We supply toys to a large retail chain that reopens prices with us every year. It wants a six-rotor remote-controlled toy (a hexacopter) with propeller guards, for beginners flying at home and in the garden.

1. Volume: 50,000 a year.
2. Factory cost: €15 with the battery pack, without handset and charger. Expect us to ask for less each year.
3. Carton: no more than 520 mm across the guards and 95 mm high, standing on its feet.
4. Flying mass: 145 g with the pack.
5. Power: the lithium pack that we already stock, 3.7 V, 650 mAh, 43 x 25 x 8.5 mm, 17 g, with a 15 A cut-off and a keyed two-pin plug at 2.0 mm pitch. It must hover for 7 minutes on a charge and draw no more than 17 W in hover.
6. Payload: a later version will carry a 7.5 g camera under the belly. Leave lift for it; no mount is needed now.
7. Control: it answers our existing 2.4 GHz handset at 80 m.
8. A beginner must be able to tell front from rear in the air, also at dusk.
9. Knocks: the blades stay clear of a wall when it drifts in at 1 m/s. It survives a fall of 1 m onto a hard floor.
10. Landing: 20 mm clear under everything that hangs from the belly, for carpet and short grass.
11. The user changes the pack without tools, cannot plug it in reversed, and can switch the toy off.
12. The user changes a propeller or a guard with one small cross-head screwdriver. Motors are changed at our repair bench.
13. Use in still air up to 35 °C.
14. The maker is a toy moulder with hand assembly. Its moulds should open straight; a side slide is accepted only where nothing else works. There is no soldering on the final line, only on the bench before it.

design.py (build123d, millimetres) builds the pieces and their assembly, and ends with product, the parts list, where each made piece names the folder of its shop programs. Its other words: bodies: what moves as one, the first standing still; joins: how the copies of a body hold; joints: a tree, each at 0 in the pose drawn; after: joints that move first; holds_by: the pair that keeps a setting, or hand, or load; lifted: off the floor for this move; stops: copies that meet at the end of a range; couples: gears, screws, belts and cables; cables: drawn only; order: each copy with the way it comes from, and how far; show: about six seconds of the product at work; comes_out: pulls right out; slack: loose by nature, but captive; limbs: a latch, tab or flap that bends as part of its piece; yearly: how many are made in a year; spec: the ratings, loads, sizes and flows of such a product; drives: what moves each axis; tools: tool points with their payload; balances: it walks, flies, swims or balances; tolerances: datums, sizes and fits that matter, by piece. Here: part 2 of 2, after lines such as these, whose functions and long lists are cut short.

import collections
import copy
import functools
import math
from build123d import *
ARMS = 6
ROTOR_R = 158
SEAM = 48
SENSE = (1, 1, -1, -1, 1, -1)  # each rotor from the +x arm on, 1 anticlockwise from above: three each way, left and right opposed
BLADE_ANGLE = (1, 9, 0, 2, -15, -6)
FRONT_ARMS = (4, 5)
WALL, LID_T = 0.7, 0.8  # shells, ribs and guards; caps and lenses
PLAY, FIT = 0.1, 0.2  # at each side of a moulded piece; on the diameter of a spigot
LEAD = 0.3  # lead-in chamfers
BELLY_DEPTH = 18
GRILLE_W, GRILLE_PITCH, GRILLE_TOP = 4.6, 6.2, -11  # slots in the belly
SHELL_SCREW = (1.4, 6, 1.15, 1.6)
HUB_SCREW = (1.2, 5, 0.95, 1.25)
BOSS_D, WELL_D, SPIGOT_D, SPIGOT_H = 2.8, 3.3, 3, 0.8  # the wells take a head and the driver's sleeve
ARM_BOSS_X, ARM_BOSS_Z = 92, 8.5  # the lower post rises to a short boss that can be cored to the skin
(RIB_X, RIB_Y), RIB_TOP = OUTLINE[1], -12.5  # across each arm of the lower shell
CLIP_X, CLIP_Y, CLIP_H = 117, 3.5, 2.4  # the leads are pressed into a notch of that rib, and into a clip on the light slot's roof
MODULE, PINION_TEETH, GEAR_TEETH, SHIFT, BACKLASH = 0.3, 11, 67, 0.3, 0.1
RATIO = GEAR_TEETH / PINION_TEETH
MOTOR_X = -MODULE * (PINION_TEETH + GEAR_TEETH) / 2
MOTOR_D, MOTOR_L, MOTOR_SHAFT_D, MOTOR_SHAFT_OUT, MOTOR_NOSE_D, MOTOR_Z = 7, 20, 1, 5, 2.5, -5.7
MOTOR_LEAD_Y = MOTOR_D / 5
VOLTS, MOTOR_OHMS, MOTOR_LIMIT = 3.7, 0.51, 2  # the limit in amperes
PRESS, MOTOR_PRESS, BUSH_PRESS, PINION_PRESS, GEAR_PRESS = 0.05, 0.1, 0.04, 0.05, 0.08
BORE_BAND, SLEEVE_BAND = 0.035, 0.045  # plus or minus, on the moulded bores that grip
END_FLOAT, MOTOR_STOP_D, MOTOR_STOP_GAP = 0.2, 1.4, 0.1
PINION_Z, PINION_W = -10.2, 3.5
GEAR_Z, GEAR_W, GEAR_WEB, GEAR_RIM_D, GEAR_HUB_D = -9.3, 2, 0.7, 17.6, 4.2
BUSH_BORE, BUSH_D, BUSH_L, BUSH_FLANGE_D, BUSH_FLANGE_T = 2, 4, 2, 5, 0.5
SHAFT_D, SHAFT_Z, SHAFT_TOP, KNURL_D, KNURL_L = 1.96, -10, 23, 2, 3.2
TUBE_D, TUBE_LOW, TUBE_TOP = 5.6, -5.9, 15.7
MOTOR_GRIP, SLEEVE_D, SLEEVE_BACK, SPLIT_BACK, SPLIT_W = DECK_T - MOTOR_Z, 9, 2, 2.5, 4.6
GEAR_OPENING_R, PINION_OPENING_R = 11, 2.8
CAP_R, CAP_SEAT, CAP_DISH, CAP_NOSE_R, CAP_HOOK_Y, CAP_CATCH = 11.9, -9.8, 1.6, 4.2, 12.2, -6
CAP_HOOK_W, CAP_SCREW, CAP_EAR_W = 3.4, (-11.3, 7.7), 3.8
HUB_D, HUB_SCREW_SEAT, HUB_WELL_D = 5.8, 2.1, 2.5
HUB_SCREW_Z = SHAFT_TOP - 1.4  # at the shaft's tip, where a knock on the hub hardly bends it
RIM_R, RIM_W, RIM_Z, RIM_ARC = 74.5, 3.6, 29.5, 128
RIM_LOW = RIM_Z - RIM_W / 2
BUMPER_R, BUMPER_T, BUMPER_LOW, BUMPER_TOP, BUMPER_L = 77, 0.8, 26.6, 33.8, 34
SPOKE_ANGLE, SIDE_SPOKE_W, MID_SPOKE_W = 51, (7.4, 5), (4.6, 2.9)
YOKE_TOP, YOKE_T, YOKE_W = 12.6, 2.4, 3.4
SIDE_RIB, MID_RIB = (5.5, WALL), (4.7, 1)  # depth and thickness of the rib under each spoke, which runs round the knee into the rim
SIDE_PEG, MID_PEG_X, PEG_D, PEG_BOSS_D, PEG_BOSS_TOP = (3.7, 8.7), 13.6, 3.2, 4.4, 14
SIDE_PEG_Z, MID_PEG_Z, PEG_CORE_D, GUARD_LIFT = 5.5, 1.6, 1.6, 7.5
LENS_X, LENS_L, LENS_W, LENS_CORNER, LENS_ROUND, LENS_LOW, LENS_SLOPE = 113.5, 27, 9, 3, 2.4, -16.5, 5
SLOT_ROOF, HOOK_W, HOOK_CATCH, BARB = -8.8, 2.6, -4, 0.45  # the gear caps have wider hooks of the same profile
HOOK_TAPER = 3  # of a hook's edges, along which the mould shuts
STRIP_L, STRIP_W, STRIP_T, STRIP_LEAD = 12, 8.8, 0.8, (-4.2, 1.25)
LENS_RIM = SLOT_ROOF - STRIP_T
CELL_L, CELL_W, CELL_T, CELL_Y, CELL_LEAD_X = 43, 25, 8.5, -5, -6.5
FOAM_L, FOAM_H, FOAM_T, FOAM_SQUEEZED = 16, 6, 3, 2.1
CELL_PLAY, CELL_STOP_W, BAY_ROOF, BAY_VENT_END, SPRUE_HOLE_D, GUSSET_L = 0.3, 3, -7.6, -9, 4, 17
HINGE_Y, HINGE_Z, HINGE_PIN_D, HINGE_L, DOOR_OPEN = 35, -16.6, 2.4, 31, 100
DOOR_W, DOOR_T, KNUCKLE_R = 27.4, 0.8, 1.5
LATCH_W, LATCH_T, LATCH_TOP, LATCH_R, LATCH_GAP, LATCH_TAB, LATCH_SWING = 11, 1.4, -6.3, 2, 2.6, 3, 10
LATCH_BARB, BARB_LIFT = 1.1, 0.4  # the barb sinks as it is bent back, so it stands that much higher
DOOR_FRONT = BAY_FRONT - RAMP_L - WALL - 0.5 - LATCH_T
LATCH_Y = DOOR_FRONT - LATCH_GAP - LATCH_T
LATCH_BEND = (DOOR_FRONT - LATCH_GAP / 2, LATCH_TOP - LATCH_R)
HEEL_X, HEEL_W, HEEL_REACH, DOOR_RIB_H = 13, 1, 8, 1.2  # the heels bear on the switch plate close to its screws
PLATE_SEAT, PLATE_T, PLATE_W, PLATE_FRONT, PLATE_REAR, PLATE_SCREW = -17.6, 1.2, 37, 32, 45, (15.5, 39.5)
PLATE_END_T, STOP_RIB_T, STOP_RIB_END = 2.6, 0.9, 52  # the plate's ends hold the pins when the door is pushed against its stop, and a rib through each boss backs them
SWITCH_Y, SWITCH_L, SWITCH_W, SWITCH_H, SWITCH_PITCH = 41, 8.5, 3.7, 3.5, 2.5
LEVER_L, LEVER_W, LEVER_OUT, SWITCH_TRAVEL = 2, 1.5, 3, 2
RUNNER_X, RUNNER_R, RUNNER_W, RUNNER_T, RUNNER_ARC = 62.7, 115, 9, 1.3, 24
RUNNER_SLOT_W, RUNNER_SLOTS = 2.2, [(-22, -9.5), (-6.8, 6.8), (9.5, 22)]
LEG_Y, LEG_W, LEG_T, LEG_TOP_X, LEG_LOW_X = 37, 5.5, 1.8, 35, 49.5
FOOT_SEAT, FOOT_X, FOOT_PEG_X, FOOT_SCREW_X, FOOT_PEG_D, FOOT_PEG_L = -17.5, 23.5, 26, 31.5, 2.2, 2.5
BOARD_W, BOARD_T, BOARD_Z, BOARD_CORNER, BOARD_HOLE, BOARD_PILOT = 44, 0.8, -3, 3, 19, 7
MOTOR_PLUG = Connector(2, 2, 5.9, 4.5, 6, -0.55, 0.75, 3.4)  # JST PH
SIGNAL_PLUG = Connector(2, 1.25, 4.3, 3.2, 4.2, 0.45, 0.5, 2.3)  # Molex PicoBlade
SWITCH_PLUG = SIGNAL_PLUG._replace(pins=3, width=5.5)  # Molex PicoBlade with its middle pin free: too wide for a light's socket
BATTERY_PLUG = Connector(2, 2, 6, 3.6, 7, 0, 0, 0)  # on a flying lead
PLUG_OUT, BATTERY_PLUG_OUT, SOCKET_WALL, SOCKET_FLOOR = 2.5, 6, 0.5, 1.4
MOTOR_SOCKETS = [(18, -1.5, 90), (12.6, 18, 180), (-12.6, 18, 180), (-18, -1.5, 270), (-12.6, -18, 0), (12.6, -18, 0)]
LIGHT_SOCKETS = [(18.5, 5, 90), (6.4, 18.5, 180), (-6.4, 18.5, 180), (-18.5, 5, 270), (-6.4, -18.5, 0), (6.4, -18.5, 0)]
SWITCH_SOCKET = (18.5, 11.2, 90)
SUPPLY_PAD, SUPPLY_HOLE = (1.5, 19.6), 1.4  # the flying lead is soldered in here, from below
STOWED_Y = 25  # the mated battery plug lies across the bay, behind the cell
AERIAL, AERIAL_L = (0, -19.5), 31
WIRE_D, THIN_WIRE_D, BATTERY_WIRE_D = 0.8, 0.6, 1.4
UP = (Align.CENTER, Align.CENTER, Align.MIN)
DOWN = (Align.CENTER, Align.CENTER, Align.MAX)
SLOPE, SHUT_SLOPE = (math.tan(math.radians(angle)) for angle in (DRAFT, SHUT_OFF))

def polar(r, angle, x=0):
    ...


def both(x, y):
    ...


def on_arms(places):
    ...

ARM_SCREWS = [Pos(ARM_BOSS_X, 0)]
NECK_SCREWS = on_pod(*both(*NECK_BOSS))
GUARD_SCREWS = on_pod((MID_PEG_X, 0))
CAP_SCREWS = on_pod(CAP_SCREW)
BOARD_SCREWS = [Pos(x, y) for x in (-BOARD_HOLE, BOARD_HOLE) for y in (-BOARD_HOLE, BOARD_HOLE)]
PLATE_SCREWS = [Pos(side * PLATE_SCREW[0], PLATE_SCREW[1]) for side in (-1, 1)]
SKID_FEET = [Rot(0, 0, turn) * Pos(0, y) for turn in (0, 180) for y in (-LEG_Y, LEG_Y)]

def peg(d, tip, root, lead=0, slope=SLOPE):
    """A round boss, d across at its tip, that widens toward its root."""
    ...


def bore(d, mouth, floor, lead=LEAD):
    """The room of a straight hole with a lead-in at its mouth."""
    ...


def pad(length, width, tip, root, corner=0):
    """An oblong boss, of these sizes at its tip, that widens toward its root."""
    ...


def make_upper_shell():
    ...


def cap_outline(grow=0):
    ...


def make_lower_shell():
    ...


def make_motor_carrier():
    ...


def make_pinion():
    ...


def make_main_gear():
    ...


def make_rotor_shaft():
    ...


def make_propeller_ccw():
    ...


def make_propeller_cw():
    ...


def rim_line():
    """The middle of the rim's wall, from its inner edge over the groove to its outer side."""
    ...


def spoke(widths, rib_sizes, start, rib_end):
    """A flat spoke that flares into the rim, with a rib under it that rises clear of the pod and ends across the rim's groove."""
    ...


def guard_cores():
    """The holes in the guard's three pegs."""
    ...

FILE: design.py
def make_guard():
    outer = rim_line()[-1][0]
    side_spoke = spoke(SIDE_SPOKE_W, SIDE_RIB, math.hypot(*SIDE_PEG) + 1, (outer, RIM_LOW))
    mid_spoke = spoke(MID_SPOKE_W, MID_RIB, MID_PEG_X - 1, (BUMPER_R - WALL, BUMPER_LOW))
    with BuildPart() as bumper:
        with BuildSketch(Plane.XZ.rotated((0, 0, -SPOKE_ANGLE / 2))):
            low, top, roof = BUMPER_R - 0.2, BUMPER_R - 0.9, rim_line()[1][1]
            Polygon((low - BUMPER_T, BUMPER_LOW), (low, BUMPER_LOW), (BUMPER_R, RIM_Z), (top, BUMPER_TOP), (top - BUMPER_T, BUMPER_TOP), (top - BUMPER_T - 0.1, roof), (outer - 0.1, roof), align=None)
        revolve(revolution_arc=SPOKE_ANGLE)
        with BuildSketch(Plane.YZ):
            half = BUMPER_L / 2
            Polygon((1 - half, BUMPER_LOW - 1), (half - 1, BUMPER_LOW - 1), (half, RIM_Z), (half - 2.5, BUMPER_TOP + 1), (2.5 - half, BUMPER_TOP + 1), (-half, RIM_Z), align=None)
        extrude(amount=2 * RIM_R, mode=Mode.INTERSECT)
    with BuildPart() as guard:
        with BuildSketch(Plane.XZ.rotated((0, 0, -RIM_ARC / 2))) as rim:
            with Locations((RIM_R, RIM_Z)):
                Rectangle(RIM_W, RIM_W)
            fillet(rim.vertices().group_by(Axis.Y)[-1], WALL)
        revolve(revolution_arc=RIM_ARC)
        with BuildSketch(Plane.XZ.rotated((0, 0, 0.6 - RIM_ARC / 2))):  # groove under the rim
            with Locations((RIM_R, RIM_Z - WALL)):
                Rectangle(RIM_W - 2 * WALL, RIM_W)
        revolve(revolution_arc=RIM_ARC - 1.2, mode=Mode.SUBTRACT)
        add([bumper.part, mid_spoke])
        for side in (-1, 1):
            add(side_spoke, rotation=(0, 0, side * SPOKE_ANGLE))
        with BuildSketch(Plane.XY.offset(YOKE_TOP)):  # yoke round the collar
            with BuildLine() as path:
                ThreePointArc((SIDE_PEG[0], -SIDE_PEG[1]), (MID_PEG_X, 0), SIDE_PEG)
            SlotArc(path.edge(), YOKE_W)
        extrude(amount=-YOKE_T)
        for (x, y), tip in [*((place, SIDE_PEG_Z) for place in both(*SIDE_PEG)), ((MID_PEG_X, 0), MID_PEG_Z)]:
            with Locations((x, y)):
                add(peg(PEG_BOSS_D, PEG_BOSS_TOP, YOKE_TOP - YOKE_T, 0.3, 0))
                add(peg(PEG_D, tip, YOKE_TOP - YOKE_T, LEAD))
        add(guard_cores(), mode=Mode.SUBTRACT)
        with Locations((MID_PEG_X, 0)):
            add(bore(SHELL_SCREW[2], MID_PEG_Z, SIDE_PEG_Z + WALL, 0.2), mode=Mode.SUBTRACT)
    return guard.part


def hook_outline(width, root, top):
    """A snap hook seen from its barb's side: it narrows from the root"""
    with BuildSketch(Plane.YZ) as outline:
        with Locations((0, root)):
            Trapezoid(width, top - root, 90 - HOOK_TAPER, align=(Align.CENTER, Align.MIN))
    return outline.sketch


def hook(x, width, root, catch, gap):
    """A snap hook that stands inside x, and reaches across the gap over a catch of that height"""
    barb, lean = catch + FIT, (catch - root) * SLOPE
    with BuildPart() as part:
        with BuildSketch(Plane.XZ):
            Polygon((x - LID_T, root), (x, root), (x + lean, barb), (x + gap + BARB, barb), (x + gap + BARB, barb + 0.3), (x + lean, barb + 1.8), (x - LID_T + lean, barb + 1.8), align=None)
        extrude(amount=width, both=True)
        extrude(hook_outline(width, root, barb + 2), amount=2 * x, both=True, mode=Mode.INTERSECT)
    return part.part


def cap_dish(wall):
    """The dish under gear and pinion; with a wall, the room in it."""
    low, top = wall - LID_T - CAP_DISH, wall - LID_T
    with BuildPart() as dish:
        add(peg(2 * (GEAR_OPENING_R - 0.5 - wall / 2), low, top, 0, 0.7 - wall / 3))
        with Locations((MOTOR_X, 0)):
            add(peg(2 * (PINION_OPENING_R + 0.2 - wall), low, top, 0, 0.4))
    return dish.part


def make_gear_cap():
    """Drawn from its seat downward"""
    with BuildPart() as cap:
        extrude(cap_outline(), amount=-LID_T)
        add(cap_dish(0))
        add(cap_dish(LID_T), mode=Mode.SUBTRACT)
        add(peg(GEAR_HUB_D, SHAFT_Z - GEAR_WEB - CAP_SEAT - END_FLOAT - PLAY, -CAP_DISH - LID_T / 2))  # keeps the shaft up while a propeller is changed
        with Locations(CAP_SCREW):
            Hole(SHELL_SCREW[3] / 2)
        for turn in (-90, 90):
            add(hook(CAP_HOOK_Y, CAP_HOOK_W, 0, CAP_CATCH - CAP_SEAT, 2 * PLAY), rotation=(0, 0, turn))
    return cap.part


def lens_body(wall):
    less = wall + (LENS_RIM - LENS_LOW + 2) * SLOPE
    with BuildPart() as body:
        add(pad(LENS_L - 2 * less, LENS_W - 2 * less, LENS_LOW - 2, LENS_RIM, LENS_CORNER + 0.1 - less))
        split(bisect_by=Plane.XY.rotated((0, -LENS_SLOPE, 0)).moved(Pos(0, 0, LENS_LOW + wall)))
        fillet(body.faces().sort_by(Axis.Z)[0].edges(), LENS_ROUND - wall)
    return body.part


def make_lens():
    with BuildPart() as lens:
        add(lens_body(0))
        add(lens_body(LID_T), mode=Mode.SUBTRACT)
        with PolarLocations(0, 2):
            add(hook(LENS_L / 2, HOOK_W, LENS_RIM, HOOK_CATCH, PLAY))
    return lens.part


def make_light_strip():
    """The bare board, without its lamps"""
    with BuildPart() as strip:
        with BuildSketch():
            RectangleRounded(STRIP_L, STRIP_W, 1)
            with Locations(both(*STRIP_LEAD)):
                Circle(0.4, mode=Mode.SUBTRACT)
        extrude(amount=STRIP_T)
    return strip.part


def latch_line(wall):
    """The outside of the door's U-shaped latch spring, or with a wall its inside, as y and z."""
    (y, z), r = LATCH_BEND, LATCH_R - wall
    return [(DOOR_FRONT + LATCH_T - wall, HINGE_Z), (y + r, z), (y, z + r), (y - r, z), (LATCH_Y + wall, HINGE_Z)]


def latch_section(wall):
    line = latch_line(wall)
    with BuildSketch(Plane.YZ) as section:
        with BuildLine():
            Polyline(line[3], line[4], line[0], line[1])
            ThreePointArc(*line[1:4])
        make_face()
    return section.sketch


def make_battery_door():
    tip = Vector(0, HEEL_REACH, PLATE_SEAT - PLATE_T - HINGE_Z).rotate(Axis.X, -DOOR_OPEN)
    front, low = DOOR_FRONT - HINGE_Y + 1, -DOOR_T - DOOR_RIB_H
    with BuildPart() as heel:  # a rib along the door that deepens toward the hinge, where its tip meets the switch plate when it is open
        with BuildSketch(Plane.YZ):
            Polygon((tip.Y + 0.7, -DOOR_T), (front, -DOOR_T), (front + 3, low), (tip.Y - 1.5, tip.Z), (tip.Y, tip.Z), align=None)
        extrude(amount=HEEL_W, both=True)
        add(pad(HEEL_W, -3 * front, tip.Z - 1, 0), mode=Mode.INTERSECT)
    with BuildPart() as door:
        with BuildSketch(Plane.XY.offset(HINGE_Z)):
            with Locations((0, (DOOR_FRONT + HINGE_Y) / 2)):
                Rectangle(DOOR_W, HINGE_Y - DOOR_FRONT)
            with Locations((0, CELL_Y)):
                with GridLocations(1, GRILLE_PITCH, 1, 7):  # cooling slots
                    SlotOverall(2 * HEEL_X - 4, GRILLE_W, mode=Mode.SUBTRACT)
        extrude(amount=-DOOR_T)
        with Locations(Location((0, HINGE_Y, HINGE_Z), (0, 90, 90))):  # knuckle and pins
            Cylinder(KNUCKLE_R, DOOR_W)
            Cylinder(HINGE_PIN_D / 2, HINGE_L)
        chamfer([door.edges().filter_by(GeomType.CIRCLE).sort_by(Axis.X)[k] for k in (0, -1)], 0.2)
        with Locations([(side * HEEL_X, HINGE_Y, HINGE_Z) for side in (-1, 1)]):
            add(heel.part)
        extrude(latch_section(0), amount=LATCH_W / 2, both=True)
        extrude(latch_section(LATCH_T), amount=LATCH_W, both=True, mode=Mode.SUBTRACT)
        with BuildSketch(Plane.YZ):  # barb and finger tab
            y, z = LATCH_Y, HINGE_Z
            Polygon((y + 0.5, z + BARB_LIFT + 2.8), (y - LATCH_BARB, z + BARB_LIFT + 0.3), (y - LATCH_BARB, z + BARB_LIFT), (y, z + BARB_LIFT), (y, z), (y + 0.05, z - LATCH_TAB), (y + LATCH_T - 0.05, z - LATCH_TAB), (y + LATCH_T, z), align=None)
        extrude(amount=LATCH_W / 2, both=True)
    return door.part


def make_switch_plate():
    """Covers the switch and the door's pins; the door's heels stop against it"""
    lean = math.radians(DOOR_OPEN - 90)
    edge = HINGE_Y + KNUCKLE_R / math.cos(lean) + (HINGE_Z - PLATE_SEAT + PLATE_T) * math.tan(lean) + 4 * PLAY
    with BuildPart() as plate:
        with BuildSketch():
            with Locations((0, (PLATE_FRONT + PLATE_REAR) / 2)):
                RectangleRounded(PLATE_W, PLATE_REAR - PLATE_FRONT, 2)
            with Locations((0, edge)):
                Rectangle(DOOR_W + 0.6, 10, align=(Align.CENTER, Align.MAX), mode=Mode.SUBTRACT)
            with Locations((0, SWITCH_Y)):
                Rectangle(LEVER_L + SWITCH_TRAVEL + 1, LEVER_W + 1, mode=Mode.SUBTRACT)
            with Locations(PLATE_SCREWS):
                Circle(SHELL_SCREW[3] / 2, mode=Mode.SUBTRACT)
        extrude(amount=-PLATE_END_T)
        with Locations((0, (PLATE_FRONT + PLATE_REAR) / 2, -PLATE_T)):  # thinner between its ends, where the heels and the lever lie
            Box(DOOR_W + 0.6, PLATE_REAR - PLATE_FRONT, PLATE_END_T, align=DOWN, mode=Mode.SUBTRACT)
        with Locations((0, HINGE_Y, HINGE_Z - PLATE_SEAT - HINGE_PIN_D / 2 - PLAY)):  # beds of the pins
            Box(HINGE_L + 4 * PLAY, HINGE_PIN_D + 2 * PLAY, 1, align=UP, mode=Mode.SUBTRACT)
    return plate.part


def leg_line():
    """The underside of a skid's leg from its foot on the belly to the floor, as x and z."""
    z = SEAM + FOOT_SEAT - LEG_T
    return [(FOOT_X, z), (LEG_TOP_X - 1, z), (LEG_LOW_X, 0)]


def make_skid():
    """Drawn on the floor, on the +x side."""
    top, centre = SEAM + FOOT_SEAT, RUNNER_X - RUNNER_R
    with BuildPart() as leg:
        with BuildSketch(Plane.XZ):
            Polygon(*leg_line(), (LEG_LOW_X + 4, 0), (LEG_LOW_X + 4, RUNNER_T), (LEG_LOW_X + 0.9, RUNNER_T), (LEG_TOP_X + LEG_T - 0.3, top), (FOOT_X, top), align=None)
        extrude(amount=LEG_W, both=True)
        with Locations((LEG_TOP_X, 0)):
            add(pad(2 * LEG_LOW_X, LEG_W, top + 1, -1), mode=Mode.INTERSECT)
        with Locations((FOOT_PEG_X, 0)):
            add(peg(FOOT_PEG_D, top + FOOT_PEG_L, top, LEAD, 0))
        with Locations((FOOT_SCREW_X, 0, top)):
            Cylinder(SHELL_SCREW[3] / 2, LEG_T, align=DOWN, mode=Mode.SUBTRACT)
    with BuildPart() as skid:
        with BuildSketch():
            with BuildLine():
                at = lambda r, angle: polar(RUNNER_R + r, angle, centre)
                half = RUNNER_W / 2
                for r in (-half, half):
                    ThreePointArc(at(r, -RUNNER_ARC), at(r, 0), at(r, RUNNER_ARC))
                for side in (-1, 1):
                    angle = side * RUNNER_ARC
                    Bezier(at(-half, angle), at(-half, angle + side * 1.5), at(3, angle + side * 6), at(half, angle + side * 3), at(half, angle))
            make_face()
            for start, end in RUNNER_SLOTS:
                SlotArc(CenterArc((centre, 0), RUNNER_R + 0.6, start, end - start, mode=Mode.PRIVATE), RUNNER_SLOT_W, mode=Mode.SUBTRACT)
        extrude(amount=RUNNER_T)
        with Locations(both(0, LEG_Y)):
            add(leg.part)
    return skid.part


def make_control_board():
    """The bare board"""
    with BuildPart() as board:
        with BuildSketch():
            RectangleRounded(BOARD_W, BOARD_W, BOARD_CORNER)
            with Locations(BOARD_SCREWS):
                Circle(SHELL_SCREW[3] / 2, mode=Mode.SUBTRACT)
            for sizes, places in ((MOTOR_PLUG, MOTOR_SOCKETS), (SIGNAL_PLUG, LIGHT_SOCKETS), (SWITCH_PLUG, [SWITCH_SOCKET])):
                with Locations([Location((x, y), turn) for x, y, turn in places]):
                    with GridLocations(sizes.pitch, 1, sizes.pins, 1):
                        Circle(sizes.hole / 2, mode=Mode.SUBTRACT)
            with Locations([(side * SUPPLY_PAD[0], SUPPLY_PAD[1]) for side in (-1, 1)]):
                Circle(SUPPLY_HOLE / 2, mode=Mode.SUBTRACT)
            with Locations(AERIAL):
                Circle(0.4, mode=Mode.SUBTRACT)
        extrude(amount=BOARD_T)
    return board.part


# Bought parts


def make_motor_can():
    with BuildPart() as can:
        Cylinder(MOTOR_D / 2, MOTOR_L, align=DOWN)
        fillet(can.edges().group_by(Axis.Z)[-1], 0.4)
        Cylinder(MOTOR_NOSE_D / 2, 0.5, align=UP)
        with Locations((0, 0, -MOTOR_L)):
            Cylinder(MOTOR_D / 2 - 0.5, 0.8, mode=Mode.SUBTRACT)  # the rear cap lies inside the rim
        with Locations((0, 0, 0.5)):
            Hole(MOTOR_SHAFT_D / 2 + 0.03, MOTOR_L - 1.5)
    return can.part


def make_motor_shaft():
    """Its end is knurled for the pinion, and is drawn plain"""
    with BuildPart() as shaft:
        with Locations((0, 0, MOTOR_SHAFT_OUT)):
            Cylinder(MOTOR_SHAFT_D / 2, MOTOR_SHAFT_OUT + MOTOR_L - 3, align=DOWN)
        chamfer(shaft.edges().group_by(Axis.Z)[-1], 0.1)
    return shaft.part


def make_bush():
    with BuildPart() as bush:
        add(peg(BUSH_D, BUSH_FLANGE_T - BUSH_L, 0, 0.2, 0))
        Cylinder(BUSH_FLANGE_D / 2, BUSH_FLANGE_T, align=UP)
        Hole(BUSH_BORE / 2)
    return bush.part


def make_battery():
    with BuildPart() as battery:
        Box(CELL_W, CELL_L, CELL_T, align=UP)
        fillet(battery.edges().filter_by(Axis.Y), 2)
    return battery.part


def make_foam_pad():
    """Stuck on the cell's front end, it presses the cell against its stops"""
    with BuildPart() as foam:
        Box(FOAM_L, FOAM_T, FOAM_H, align=(Align.CENTER, Align.MAX, Align.CENTER))
    return foam.part


def make_switch_body():
    with BuildPart() as body:
        Box(SWITCH_L, SWITCH_W, SWITCH_H, align=UP)
        with Locations((0, 0, SWITCH_H)):
            Box(LEVER_L + SWITCH_TRAVEL + 0.2, LEVER_W + 0.2, 2, mode=Mode.SUBTRACT)
        with GridLocations(SWITCH_PITCH, 1, 3, 1):
            Box(0.6, 0.4, 3.2, align=DOWN)
    return body.part


def make_switch_lever():
    with BuildPart() as lever:
        with Locations((-SWITCH_TRAVEL / 2, 0, SWITCH_H - 0.95)):
            Box(LEVER_L, LEVER_W, LEVER_OUT + 0.95, align=UP)
    return lever.part


def plug_nose(sizes, grip=0):
    """The keyed room in a socket, or the plug's nose that fills it; contacts are left out"""
    with BuildSketch(Plane.XY.offset(SOCKET_FLOOR)) as nose:
        with Locations((0, sizes.offset)):
            Rectangle(sizes.width - 2 * SOCKET_WALL + grip, sizes.depth - 2 * SOCKET_WALL + grip)
            with Locations((0, (sizes.depth - SOCKET_WALL) / 2)):
                Rectangle(sizes.pitch, SOCKET_WALL)
    return nose.sketch


def socket(sizes):
    with BuildPart() as part:
        with Locations((0, sizes.offset)):
            Box(sizes.width, sizes.depth, sizes.height, align=UP)
        extrude(plug_nose(sizes), amount=sizes.height, mode=Mode.SUBTRACT)
        if sizes.tail:
            with GridLocations(sizes.pitch, 1, sizes.pins, 1):
                Cylinder(sizes.hole / 2 - 0.1, sizes.tail, align=DOWN)
    return part.part


def plug(sizes, grip=PLUG_OUT):
    with BuildPart() as part:
        extrude(plug_nose(sizes, PRESS), amount=sizes.height - SOCKET_FLOOR)
        with Locations((0, sizes.offset, sizes.height)):
            Box(sizes.width, sizes.depth - 2 * SOCKET_WALL, grip, align=UP)
    return part.part


def tapping_screw(sizes):
    d, length = sizes[:2]
    with BuildPart() as screw:
        with BuildSketch(Plane.XZ):
            Polygon((0, -length), (0.09 * d, -length), (d / 2, 0.8 * d - length), (d / 2, 0), (0.95 * d, 0), (0.95 * d, 0.48 * d), (0.65 * d, 0.83 * d), (0, 0.83 * d), align=None)
        revolve()
        with Locations((0, 0, 0.83 * d)):
            for turn in (0, 90):
                Box(d, 0.2 * d, 0.45 * d, rotation=(0, 0, turn), align=DOWN, mode=Mode.SUBTRACT)
    return screw.part


def make_motor_socket():
    return socket(MOTOR_PLUG)


def make_motor_plug():
    return plug(MOTOR_PLUG)


def make_signal_socket():
    return socket(SIGNAL_PLUG)


def make_signal_plug():
    return plug(SIGNAL_PLUG)


def make_switch_socket():
    return socket(SWITCH_PLUG)


def make_switch_plug():
    return plug(SWITCH_PLUG)


def make_battery_socket():
    return socket(BATTERY_PLUG)


def make_battery_plug():
    return plug(BATTERY_PLUG, BATTERY_PLUG_OUT)


def make_shell_screw():
    return tapping_screw(SHELL_SCREW)


def make_hub_screw():
    return tapping_screw(HUB_SCREW)


# Places in the product
BODY, FLIP = Pos(0, 0, SEAM), Rot(180, 0, 0)
ARM = [BODY * place for place in on_arms([Pos()])]
POD = [arm * Pos(ROTOR_R, 0) for arm in ARM]
ROTOR = [pod * Rot(0, 0, angle) for pod, angle in zip(POD, BLADE_ANGLE)]
MOTOR = [pod * Pos(MOTOR_X, 0, MOTOR_Z) * FLIP for pod in POD]
STRIP = [arm * Pos(LENS_X, 0, SLOT_ROOF) * FLIP for arm in ARM]
SWITCH = BODY * Pos(0, SWITCH_Y, PLATE_SEAT + SWITCH_H) * FLIP
MOTOR_PORT, SIGNAL_PORT, (SWITCH_PORT,) = ([BODY * Location((x, y, BOARD_Z + BOARD_T), (0, 0, turn)) for x, y, turn in places] for places in (MOTOR_SOCKETS, LIGHT_SOCKETS, [SWITCH_SOCKET]))
MATED_L, STOWED_Z = BATTERY_PLUG.height + BATTERY_PLUG_OUT, HINGE_Z + BATTERY_PLUG.depth / 2
BATTERY_PORT = BODY * Plane((MATED_L / 2, STOWED_Y, STOWED_Z), x_dir=(0, 1, 0), z_dir=(-1, 0, 0)).location


def arms_with(sense, front):
    return [k for k in range(ARMS) if SENSE[k] == sense and (k in FRONT_ARMS) == front]


def from_below(places, z):
    return [BODY * place * Pos(0, 0, z) * FLIP for place in places]


if __name__ == "__main__":
    carrier, bush, can, motor_shaft, pinion, gear, shaft = make_motor_carrier(), make_bush(), make_motor_can(), make_motor_shaft(), make_pinion(), make_main_gear(), make_rotor_shaft()
    ccw, cw, guard, cap, lens, strip, skid = make_propeller_ccw(), make_propeller_cw(), make_guard(), make_gear_cap(), make_lens(), make_light_strip(), make_skid()
    motor_socket, motor_plug, signal_socket, signal_plug = make_motor_socket(), make_motor_plug(), make_signal_socket(), make_signal_plug()
    shell_screw, hub_screw = make_shell_screw(), make_hub_screw()
    assembly = Compound(children=[
        BODY * make_lower_shell(),  # Lower shell-1
        BODY * make_upper_shell(),  # Upper shell-1
        *[pod * carrier for pod in POD],  # Motor carrier
        *[pod * Pos(0, 0, TUBE_TOP) * bush for pod in POD],  # Bush
        *[pod * Pos(0, 0, TUBE_LOW) * FLIP * bush for pod in POD],  # Bush
        *[place * can for place in MOTOR],  # Motor can
        *[place * motor_shaft for place in MOTOR],  # Motor shaft
        *[pod * Pos(MOTOR_X, 0, PINION_Z) * pinion for pod in POD],  # Pinion
        *[pod * Location((0, 0, GEAR_Z), (0, 0, 180 + 180 / GEAR_TEETH)) * gear for pod in POD],  # Main gear
        *[place * Pos(0, 0, SHAFT_Z) * shaft for place in ROTOR],  # Rotor shaft
        *[ROTOR[k] * ccw for k in arms_with(1, False)],  # White propeller CCW
        *[ROTOR[k] * cw for k in arms_with(-1, False)],  # White propeller CW
        *[ROTOR[k] * ccw for k in arms_with(1, True)],  # Orange propeller CCW
        *[ROTOR[k] * cw for k in arms_with(-1, True)],  # Orange propeller CW
        *[place * Location((HUB_SCREW_SEAT, 0, HUB_SCREW_Z), (0, 90, 0)) * hub_screw for place in ROTOR],  # Hub screw
        *[pod * guard for pod in POD],  # Guard
        *[pod * Pos(0, 0, CAP_SEAT) * cap for pod in POD],  # Gear cap
        *[place * strip for place in STRIP],  # Light strip
        *[ARM[k] * Pos(LENS_X, 0) * lens for k in range(ARMS) if k not in FRONT_ARMS],  # Green lens
        *[ARM[k] * Pos(LENS_X, 0) * lens for k in FRONT_ARMS],  # Red lens
        *[Rot(0, 0, turn) * skid for turn in (0, 180)],  # Skid
        BODY * make_battery_door(),  # Battery door-1
        BODY * Pos(0, 0, PLATE_SEAT) * make_switch_plate(),  # Switch plate-1
        SWITCH * make_switch_body(),  # Switch body-1
        SWITCH * make_switch_lever(),  # Switch lever-1
        BODY * Pos(0, CELL_Y, HINGE_Z) * make_battery(),  # Battery-1
        BODY * Pos(0, CELL_Y - CELL_L / 2, HINGE_Z + CELL_T / 2) * make_foam_pad(),  # Foam pad-1
        BODY * Pos(0, 0, BOARD_Z) * make_control_board(),  # Control board-1
        *[place * motor_socket for place in MOTOR_PORT],  # Motor socket
        *[place * motor_plug for place in MOTOR_PORT],  # Motor plug
        *[place * signal_socket for place in SIGNAL_PORT],  # Signal socket
        *[place * signal_plug for place in SIGNAL_PORT],  # Signal plug
        SWITCH_PORT * make_switch_socket(),  # Switch socket-1
        SWITCH_PORT * make_switch_plug(),  # Switch plug-1
        BATTERY_PORT * make_battery_socket(),  # Battery socket-1
        BATTERY_PORT * make_battery_plug(),  # Battery plug-1
        *[place * shell_screw for place in from_below(on_arms(ARM_SCREWS), ARM_BOSS_Z - WALL) + from_below(on_arms(NECK_SCREWS), -SPIGOT_H - WALL)],  # Shell screw
        *[place * shell_screw for place in from_below([foot * Pos(FOOT_SCREW_X, 0) for foot in SKID_FEET], FOOT_SEAT - LEG_T)],  # Skid screw
        *[place * shell_screw for place in from_below(on_arms(GUARD_SCREWS), -WALL)],  # Guard screw
        *[place * shell_screw for place in from_below(on_arms(CAP_SCREWS), CAP_SEAT - LID_T)],  # Cap screw
        *[place * shell_screw for place in from_below(PLATE_SCREWS, PLATE_SEAT - PLATE_END_T)],  # Plate screw
        *[BODY * place * Pos(0, 0, BOARD_Z + BOARD_T) * shell_screw for place in BOARD_SCREWS],  # Board screw
    ])


def point(place, *xyz):
    return [round(v, 3) for v in (place * Pos(*xyz)).position]


def way(place, *xyz):
    return [round(v, 4) for v in (Location((0, 0, 0), place.orientation) * Pos(Vector(xyz).normalized())).position]


def via(place, at, heading, body="frame"):
    return [body, point(place, *at), way(place, *heading)]


def out_of_plug(port, sizes, side, arm):
    """A lead rises from an outer pin of its plug and bends over toward an arm."""
    start = via(port, (side * (sizes.pins - 1) * sizes.pitch / 2, 0, sizes.height + PLUG_OUT), (0, 0, 1))
    return [start, ["frame", list(Vector(start[1]) + Vector(way(arm, 1, 0, 1)) * 5.5), way(arm, 1, 0, 0)]]


def motor_lead(k, side):
    """Through the rib's notch and the clip, up through the carrier's notch and the split in its sleeve, and over into the can."""
    y, rise, bend = side * WIRE_D / 2, MOTOR_X - MOTOR_D / 2 - WIRE_D / 2 - PLAY, 3.2 * WIRE_D
    top, roof = MOTOR_Z + MOTOR_L - 0.4, SLOT_ROOF + WALL + WIRE_D
    return [*out_of_plug(MOTOR_PORT[k], MOTOR_PLUG, side, ARM[k]),
            via(ARM[k], (RIB_X, CLIP_Y + y, RIB_TOP - 1.2), (1, 0, 0)),
            via(ARM[k], (ARM_BOSS_X, CLIP_Y + y, roof), (1, 0, 0.1)),
            via(ARM[k], (CLIP_X, CLIP_Y + y, roof), (1, 0, 0)),
            via(ARM[k], (LENS_X + LENS_L / 2, CLIP_Y + y - 0.8, roof + 0.5), (1, -0.2, 0.1)),
            via(POD[k], (rise - 2 * bend, y, -2 * bend - 0.5), (1, -0.1, 0.1)),
            via(POD[k], (rise, y, -0.5), (0, 0, 1)),
            via(POD[k], (rise, y, top), (0, 0, 1)),
            via(POD[k], (rise + bend, (y + side * MOTOR_LEAD_Y) / 2, top + bend), (1, 0.2 * side, 0)),
            via(POD[k], (rise + 2 * bend, side * MOTOR_LEAD_Y, top), (0, 0, -1))]


def light_lead(k, side):
    y = CLIP_Y + side * THIN_WIRE_D / 2
    return [*out_of_plug(SIGNAL_PORT[k], SIGNAL_PLUG, side, ARM[k]),
            via(ARM[k], (RIB_X, y, RIB_TOP - CLIP_H + THIN_WIRE_D / 2 + PLAY), (1, 0, 0)),
            via(ARM[k], (ARM_BOSS_X, y + 1.6, -5), (1, 0, 0.5)),
            via(ARM[k], (LENS_X + STRIP_LEAD[0] - 4.5, y, -2), (1, -0.4, 0)),
            via(STRIP[k], (STRIP_LEAD[0], -side * STRIP_LEAD[1], 0), (0, 0, 1))]


def switch_lead(side):
    x = (1 + side) * SWITCH_PITCH / 2
    return [*out_of_plug(SWITCH_PORT, SWITCH_PLUG, side, BODY * Rot(0, 0, 45)),
            via(BODY, (x + 22, SWITCH_Y - 12 + side, 6), (-0.5, 1, 0)),
            via(BODY, (x + 6, SWITCH_Y - 1, 1), (-1, 0.3, -0.5)),
            via(SWITCH, (x, 0, -3.2), (0, 0, 1))]


def pole_y(side):
    """Where plus (-1) and minus (1) run through the battery's socket and plug"""
    return STOWED_Y + side * BATTERY_PLUG.pitch / 2


def flying_lead(side):
    """From under the board in a loop behind it, 50 mm long, so that the socket comes 35 mm out of the bay and is plugged in the hand."""
    x, y, bend = side * SUPPLY_PAD[0], pole_y(side), 3.15 * BATTERY_WIRE_D
    rear, down = SUPPLY_PAD[1] + 2 * bend, MATED_L / 2 + bend
    return [via(BODY, (x, SUPPLY_PAD[1], BOARD_Z), (0, 0, -1)),
            via(BODY, (x, rear - bend, BOARD_Z - bend), (0, 1, 0)),
            via(BODY, (x, rear, BOARD_Z), (0, 0, 1)),
            via(BODY, (x, rear, 0), (0, 0, 1)),
            via(BODY, ((x + down) / 2, (y + rear) / 2, math.hypot(down - x, rear - y) / 2), (down - x, y - rear, 0)),
            via(BODY, (down, y, 0), (0, 0, -1)),
            via(BODY, (down, y, STOWED_Z + bend), (0, 0, -1)),
            via(BODY, (MATED_L / 2, y, STOWED_Z), (-1, 0, 0), "battery plug")]


def cell_lead(side):
    """The cell's own lead, from its plug in a loop to its rear end."""
    y, bend = pole_y(side), 3.15 * BATTERY_WIRE_D
    x = -MATED_L / 2 - bend
    return [via(BODY, (-MATED_L / 2, y, STOWED_Z), (-1, 0, 0), "battery plug"),
            via(BODY, (x, y + bend, STOWED_Z), (0, 1, 0)),
            via(BODY, (x, y + 2 * bend, STOWED_Z + bend), (0, 0, 1)),
            via(BODY, (x + 0.5, y + bend, STOWED_Z + 2 * bend), (0.2, -1, 0)),
            via(BODY, (CELL_LEAD_X + side * BATTERY_WIRE_D, CELL_Y + CELL_L / 2, BAY_ROOF - 3), (0, -1, 0), "battery")]


def copies(name, count):
    return [f"{name}-{n + 1}" for n in range(count)]


def put(names, heading, travel):
    return {"put": names, "from": heading, "travel": travel}


def made(folder, material, finish):
    return {"folder": folder, "material": material, "finish": finish}


def bought(name, material, finish, grams):
    return {"bought": name, "material": material, "finish": finish, "grams": grams}


def held(band, *at, **which):
    return {"at": list(at), "size": [-band, band], **which}


def tapping(sizes):
    return {"bought": f"TAPPING {sizes[0]}x{sizes[1]}"}


ABOVE, BELOW = [0, 0, 1], [0, 0, -1]
WHITE, PALE, ORANGE = "#f3f1f6 plastic", "#e6eef0 plastic", "#f7900f plastic"
MOTOR_NAME = "coreless motor 7 x 20, knurled shaft 1, 3.7 V, 55000 rpm, 1.7 A"
SWITCH_NAME = "slide switch SPDT, 8.5 x 3.7, 2 mm travel, lever 3, 0.3 A"
NUMBERS = range(1, ARMS + 1)
PROPELLER = {k + 1: f"{colour} propeller {hand}-{n + 1}" for colour, front in (("White", False), ("Orange", True)) for hand, sense in (("CCW", 1), ("CW", -1)) for n, k in enumerate(arms_with(sense, front))}
LENSES = copies("Green lens", ARMS - len(FRONT_ARMS)) + copies("Red lens", len(FRONT_ARMS))
CONNECTORS = [(kind, n + 1) for kind, count in (("Motor", ARMS), ("Signal", ARMS), ("Switch", 1), ("Battery", 1)) for n in range(count)]
# At its rated 1.7 A a motor gives 1.0 mN m and 42,000 rpm; the spur stage passes 90 % of it. The controller reads its shunt and holds it to 2 A.
# A rotor hovers at 4,450 rpm and 3.2 mN m. With 0.08 ohm in cell and leads it reaches 5,300 rpm at half charge and 5,650 rpm on a fresh cell,
# where the six lift 1.4 and 1.6 times the weight. The 9 A limit on the lasting draw makes the latter 1.5.
ROTOR_RATED, ROTOR_PEAK, ROTOR_SPEED = 0.001 * RATIO * 0.9, 0.0012 * RATIO * 0.9, 42000 / RATIO * 6

product = {
    "name": "Toy hexacopter with propeller guards",
    "yearly": 50000,
    "pieces": {
        "Lower shell": made("lower_shell", "PP", WHITE),
        "Upper shell": made("upper_shell", "PP", WHITE),
        "Motor carrier": made("motor_carrier", "PP-GF30", "black plastic"),  # it neither swells nor grows off the warm can
        "Pinion": made("pinion", "acetal (POM)", "white plastic"),
        "Main gear": made("main_gear", "PA6", "#ece8d8 plastic"),
        "Rotor shaft": made("rotor_shaft", "stainless steel 304", "steel"),
        "White propeller CCW": made("propeller_ccw", "PP", PALE),
        "White propeller CW": made("propeller_cw", "PP", PALE),
        "Orange propeller CCW": made("propeller_ccw", "PP", ORANGE),
        "Orange propeller CW": made("propeller_cw", "PP", ORANGE),
        "Guard": made("guard", "PP", WHITE),
        "Gear cap": made("gear_cap", "PP", WHITE),
        "Green lens": made("lens", "PP", "#3fae9c plastic"),
        "Red lens": made("lens", "PP", "#d8483a plastic"),
        "Skid": made("skid", "PP", WHITE),
        "Battery door": made("battery_door", "PP", WHITE),
        "Switch plate": made("switch_plate", "PP", WHITE),
        "Light strip": made("light_strip", "FR4", "black plastic"),
        "Control board": made("control_board", "FR4", "#b3201c plastic"),
        "Motor can": bought(MOTOR_NAME, "steel, nickel plated", "nickel", 3.3),
        "Motor shaft": bought(MOTOR_NAME, "stainless steel", "steel", 0.15),
        "Bush": bought("flanged sintered bush 2 x 4 x 2, flange 5 x 0.5", "sintered bronze, oil-soaked", "bronze", 0.15),

        "Battery": bought("lithium polymer pouch cell 852540, 3.7 V, 650 mAh, 25C, with thermistor and protection board that cuts off over 15 A", "foil pouch, lithium polymer", "silver foil", 17),
        "Foam pad": bought("self-adhesive foam pad 16 x 6 x 3", "EVA foam", "black rubber", 0.03),
        "Switch body": bought(SWITCH_NAME, "zinc steel", "zinc steel", 0.24),
        "Switch lever": bought(SWITCH_NAME, "pom", "black plastic", 0.04),
        "Motor socket": bought("keyed board socket, 2 pins at 2.0, 2 A", "PA6", "white plastic", 0.12),
        "Motor plug": bought("keyed cable plug, 2 pins at 2.0, 2 A", "PA6", "white plastic", 0.1),
        "Signal socket": bought("keyed board socket, 2 pins at 1.25, 1 A", "PA6", "#ece8d8 plastic", 0.05),
        "Signal plug": bought("keyed cable plug, 2 pins at 1.25, 1 A", "PA6", "#ece8d8 plastic", 0.04),
        "Switch socket": bought("keyed board socket, 3 pins at 1.25, 1 A", "PA6", "#ece8d8 plastic", 0.07),
        "Switch plug": bought("keyed cable plug, 3 pins at 1.25, 1 A", "PA6", "#ece8d8 plastic", 0.05),
        "Battery socket": bought("keyed cable socket, 2 solid pins at 2.0, 9 A, 15 A peak", "PA6", "white plastic", 0.25),
        "Battery plug": bought("keyed cable plug, 2 solid pins at 2.0, 9 A, 15 A peak", "PA6", "white plastic", 0.2),
        "Shell screw": tapping(SHELL_SCREW),
        "Skid screw": tapping(SHELL_SCREW),
        "Guard screw": tapping(SHELL_SCREW),
        "Cap screw": tapping(SHELL_SCREW),
        "Plate screw": tapping(SHELL_SCREW),
        "Board screw": tapping(SHELL_SCREW),
        "Hub screw": tapping(HUB_SCREW),
    },
    "tolerances": {  # the core pins of the press fits are sized at the first shots
        "Motor carrier": {"features": [held(BORE_BAND, 0, 0, TUBE_TOP - BUSH_L / 2), held(BORE_BAND, 0, 0, TUBE_LOW + BUSH_L / 2), held(SLEEVE_BAND, MOTOR_X, 0, MOTOR_Z + MOTOR_GRIP / 2)]},
        "Pinion": {"features": [held(BORE_BAND, 0, 0, PINION_W / 2)]},
        "Main gear": {"features": [held(BORE_BAND, 0, 0, GEAR_W / 2, d=KNURL_D - GEAR_PRESS)]},
    },
    "bodies": {
        "frame": ["Lower shell-1"],
        **{f"rotor {n}": [f"Rotor shaft-{n}", f"Main gear-{n}", PROPELLER[n], f"Hub screw-{n}"] for n in NUMBERS},
        **{f"motor {n}": [f"Motor shaft-{n}", f"Pinion-{n}"] for n in NUMBERS},
        "door": ["Battery door-1"],
        "battery": ["Battery-1", "Foam pad-1"],
        "battery plug": ["Battery socket-1", "Battery plug-1"],
        "switch": ["Switch lever-1"],
    },
    "joins": [
        *[[f"{part}-{n + more}", f"Motor carrier-{n}", "press"] for n in NUMBERS for part, more in (("Bush", 0), ("Bush", ARMS), ("Motor can", 0))],
        *[[f"Pinion-{n}", f"Motor shaft-{n}", "press"] for n in NUMBERS],
        *[[f"Main gear-{n}", f"Rotor shaft-{n}", "press"] for n in NUMBERS],
        *[[name, "Lower shell-1", "snap"] for name in LENSES + copies("Gear cap", ARMS)],
        ["Foam pad-1", "Battery-1", "glue"],
        *[[f"{kind} socket-{n}", "Control board-1", "solder"] for kind, n in CONNECTORS if kind != "Battery"],
        *[[f"{kind} plug-{n}", f"{kind} socket-{n}", "press"] for kind, n in CONNECTORS],  # held by their contacts and detents, and pulled out by hand
    ],
    "joints": [
        *[{"name": f"rotor {n}", "type": "hinge", "on": "frame", "moves": f"rotor {n}", "at": point(POD[n - 1], 0, 0, TUBE_TOP - 1), "axis": ABOVE} for n in NUMBERS],
        *[{"name": f"motor {n}", "type": "hinge", "on": "frame", "moves": f"motor {n}", "at": point(MOTOR[n - 1], 0, 0, 0), "axis": ABOVE} for n in NUMBERS],
        {"name": "door", "type": "hinge", "on": "frame", "moves": "door", "at": point(BODY, 0, HINGE_Y, HINGE_Z), "axis": [1, 0, 0], "range": [0, DOOR_OPEN],
         "after": {"latch": LATCH_SWING}, "holds_by": ["Battery door-1", "Lower shell-1"], "lifted": True},
        {"name": "battery", "type": "slide", "on": "frame", "moves": "battery", "at": point(BODY, 0, CELL_Y, BAY_ROOF), "axis": BELOW, "range": [0, CELL_T + 2],
         "after": {"latch": LATCH_SWING, "door": DOOR_OPEN}, "holds_by": ["Foam pad-1", "Lower shell-1"], "comes_out": True, "lifted": True},
        {"name": "battery plug", "type": "slide", "on": "frame", "moves": "battery plug", "at": point(BODY, 0, STOWED_Y, STOWED_Z), "axis": BELOW, "range": [0, 20],
         "after": {"latch": LATCH_SWING, "door": DOOR_OPEN}, "slack": True, "comes_out": True, "lifted": True},  # the mated pair lies on the door, and hangs out on its leads when that is opened
        {"name": "switch", "type": "slide", "on": "frame", "moves": "switch", "at": point(SWITCH, 0, 0, SWITCH_H / 2), "axis": [1, 0, 0], "range": [0, SWITCH_TRAVEL]},
    ],
    "limbs": [{"name": "latch", "of": "Battery door-1", "box": [[-LATCH_W, LATCH_Y - 2, HINGE_Z - LATCH_TAB - 1], [LATCH_W, *LATCH_BEND]],
               "at": point(BODY, 0, LATCH_BEND[0] - LATCH_R + LATCH_T / 2, LATCH_BEND[1]), "axis": [1, 0, 0], "range": [0, LATCH_SWING]}],
    "stops": [{"joint": "door", "at": DOOR_OPEN, "between": ["Battery door-1", "Switch plate-1"]}],
    "couples": [{"follows": f"motor {n}", "drive": f"rotor {n}", "ratio": -RATIO, "between": [f"Pinion-{n}", f"Main gear-{n}"]} for n in NUMBERS],
    "drives": [{"joint": f"rotor {n}", "by": [f"Motor can-{n}", f"Motor shaft-{n}"], "rated": round(ROTOR_RATED, 4), "peak": round(ROTOR_PEAK, 4), "speed": round(ROTOR_SPEED, -2), "brake": False} for n in NUMBERS],
    "tools": [{"on": "Lower shell-1", "at": point(BODY, 0, 0, -BELLY_DEPTH), "payload_kg": 0.0075}],  # the optional camera hangs near here; this version has none, and its mount is left off
    "balances": True,
    # VBAT: the cell, 3.7 V, 4.5 A in hover, 9 A lasting at full throttle and 12 A for 0.3 s at the motors' limit, by its keyed plug and the 20 AWG flying lead to J1 and the power plane.
    # VSW: VBAT through the slide switch (J14, the only socket of three pins), 42 mA. Switched off, the gates' pull-downs hold every motor and light off.
    # VMOT: VBAT through main transistor Q8, P-channel, 5 milliohm. It is closed only while VSW is on; switched off, its pull-up opens it.
    # +3V0: regulator U4 from VSW, 42 mA, for processor U1, motion sensor U2, radio U3 with its wire aerial, and amplifiers U5 to U10; all run down to 2.7 V.
    # Motors 1 to 6: VMOT, 1 A each in hover and 2 A peak, 5 A low-side transistors Q1 to Q6 with flyback diodes, sockets J2 to J7, a 28 AWG pair each.
    # Blocked, a motor would draw 5 A. U5 to U10 turn the 10 milliohm shunts R19 to R24 into 0.5 V an ampere; U1 reads them in each 48 kHz pulse,
    # shortens the pulses above 2 A, and stops all six rotors when one stays at that limit for 0.3 s. It also holds the whole draw, averaged over a second, to 9 A.
    # Light strips 1 to 6: VBAT, 25 mA each, transistor Q7, sockets J8 to J13, a 32 AWG pair each. There are no brakes or encoders.
    "cables": [
        *[{"d": WIRE_D, "finish": f"{colour} plastic", "through": motor_lead(k, side)} for k in range(ARMS) for side, colour in zip((-1, 1), ("red", "blue") if SENSE[k] < 0 else ("white", "black"))],
        *[{"d": THIN_WIRE_D, "finish": f"{colour} plastic", "through": light_lead(k, side)} for k in range(ARMS) for side, colour in ((-1, "yellow"), (1, "black"))],
        *[{"d": THIN_WIRE_D, "finish": f"{colour} plastic", "through": switch_lead(side)} for side, colour in ((-1, "red"), (1, "black"))],
        *[{"d": BATTERY_WIRE_D, "finish": f"{colour} rubber", "through": lead(side)} for lead in (flying_lead, cell_lead) for side, colour in ((-1, "red"), (1, "black"))],
        {"d": THIN_WIRE_D, "finish": "grey plastic", "through": [via(BODY, (*AERIAL, BOARD_Z + BOARD_T), (0, 0, 1)), via(BODY, (AERIAL[0], AERIAL[1] - 5, BOARD_Z + 6), (0, -1, 0)), via(BODY, (AERIAL[0], AERIAL[1] - AERIAL_L + 4, BOARD_Z + 6), (0, -1, 0))]},
    ],
    "order": [
        put(["Lower shell-1"], ABOVE, 40),
        put(copies("Light strip", ARMS), BELOW, 15),
        put(LENSES, BELOW, 20),
        put(["Switch body-1", "Switch lever-1"], BELOW, 15),
        {"group": "board", "steps": [
            put(["Control board-1"], ABOVE, 10),
            put(copies("Motor socket", ARMS) + copies("Signal socket", ARMS) + ["Switch socket-1"], ABOVE, 10)]},
        put(["@board"], ABOVE, 20),
        put(copies("Board screw", 4), ABOVE, 15),
        *[step for n in NUMBERS for step in (
            {"group": f"motor {n}", "steps": [put([f"Motor can-{n}", f"Motor shaft-{n}"], ABOVE, 10), put([f"Pinion-{n}"], BELOW, 10)]},
            {"group": f"drive {n}", "steps": [put([f"Motor carrier-{n}"], ABOVE, 10), put([f"Bush-{n}"], ABOVE, 10), put([f"Bush-{n + ARMS}"], BELOW, 10), put([f"@motor {n}"], ABOVE, 30)]},
            put([f"@drive {n}"], ABOVE, 20))],
        put(copies("Motor plug", ARMS) + copies("Signal plug", ARMS) + ["Switch plug-1"], ABOVE, 15),
        put(["Upper shell-1"], ABOVE, 30),
        put(copies("Shell screw", 3 * ARMS), BELOW, 30),
        *[step for n in NUMBERS for step in (
            {"group": f"spindle {n}", "steps": [put([f"Rotor shaft-{n}"], ABOVE, 10), put([f"Main gear-{n}"], BELOW, 10)]},
            put([f"@spindle {n}"], BELOW, 45))],
        put(list(PROPELLER.values()), ABOVE, 20),  # each is turned until its flat drops on, while its gear is held from below
        *[put([f"Hub screw-{n}"], way(ROTOR[n - 1], 1, 0, 0), 10) for n in NUMBERS],
        put(copies("Gear cap", ARMS), BELOW, 15),
        put(copies("Cap screw", ARMS), BELOW, 12),
        *[{"put": [f"Guard-{n}"], "path": [[0, 0, GUARD_LIFT], [RIM_R / 2 * v for v in way(POD[n - 1], 1, 0, 0)]]} for n in NUMBERS],
        put(copies("Guard screw", ARMS), BELOW, 25),
        {"group": "cell", "steps": [put(["Battery-1"], BELOW, 10), put(["Foam pad-1"], [0, -1, 0], 10)]},
        put(["@cell"], BELOW, 15),
        {"group": "pair", "steps": [put(["Battery socket-1"], BELOW, 10), put(["Battery plug-1"], [-1, 0, 0], 10)]},  # the socket comes on the board's lead and the plug on the cell's
        put(["@pair"], BELOW, 15),
        put(["Battery door-1"], BELOW, 20),
        put(["Switch plate-1"], BELOW, 10),
        put(copies("Plate screw", 2), BELOW, 10),
        put(copies("Skid", 2), BELOW, 10),
        put(copies("Skid screw", 4), BELOW, 12),
    ],
    "show": [
        {"move": {"switch": SWITCH_TRAVEL}, "seconds": 0.5},
        {"light": True, "seconds": 0.5},
        {"move": {f"rotor {n}": SENSE[n - 1] * 360 for n in NUMBERS}, "seconds": 1.5},
        {"move": {f"rotor {n}": SENSE[n - 1] * 2880 for n in NUMBERS}, "seconds": 3.5, "steady": True},
    ],
    "spec": {"size": [2 * (ROTOR_R + BUMPER_R), None, None], "grams": 145, "volts": VOLTS, "watts": 17, "run_hours": 0.12},
}
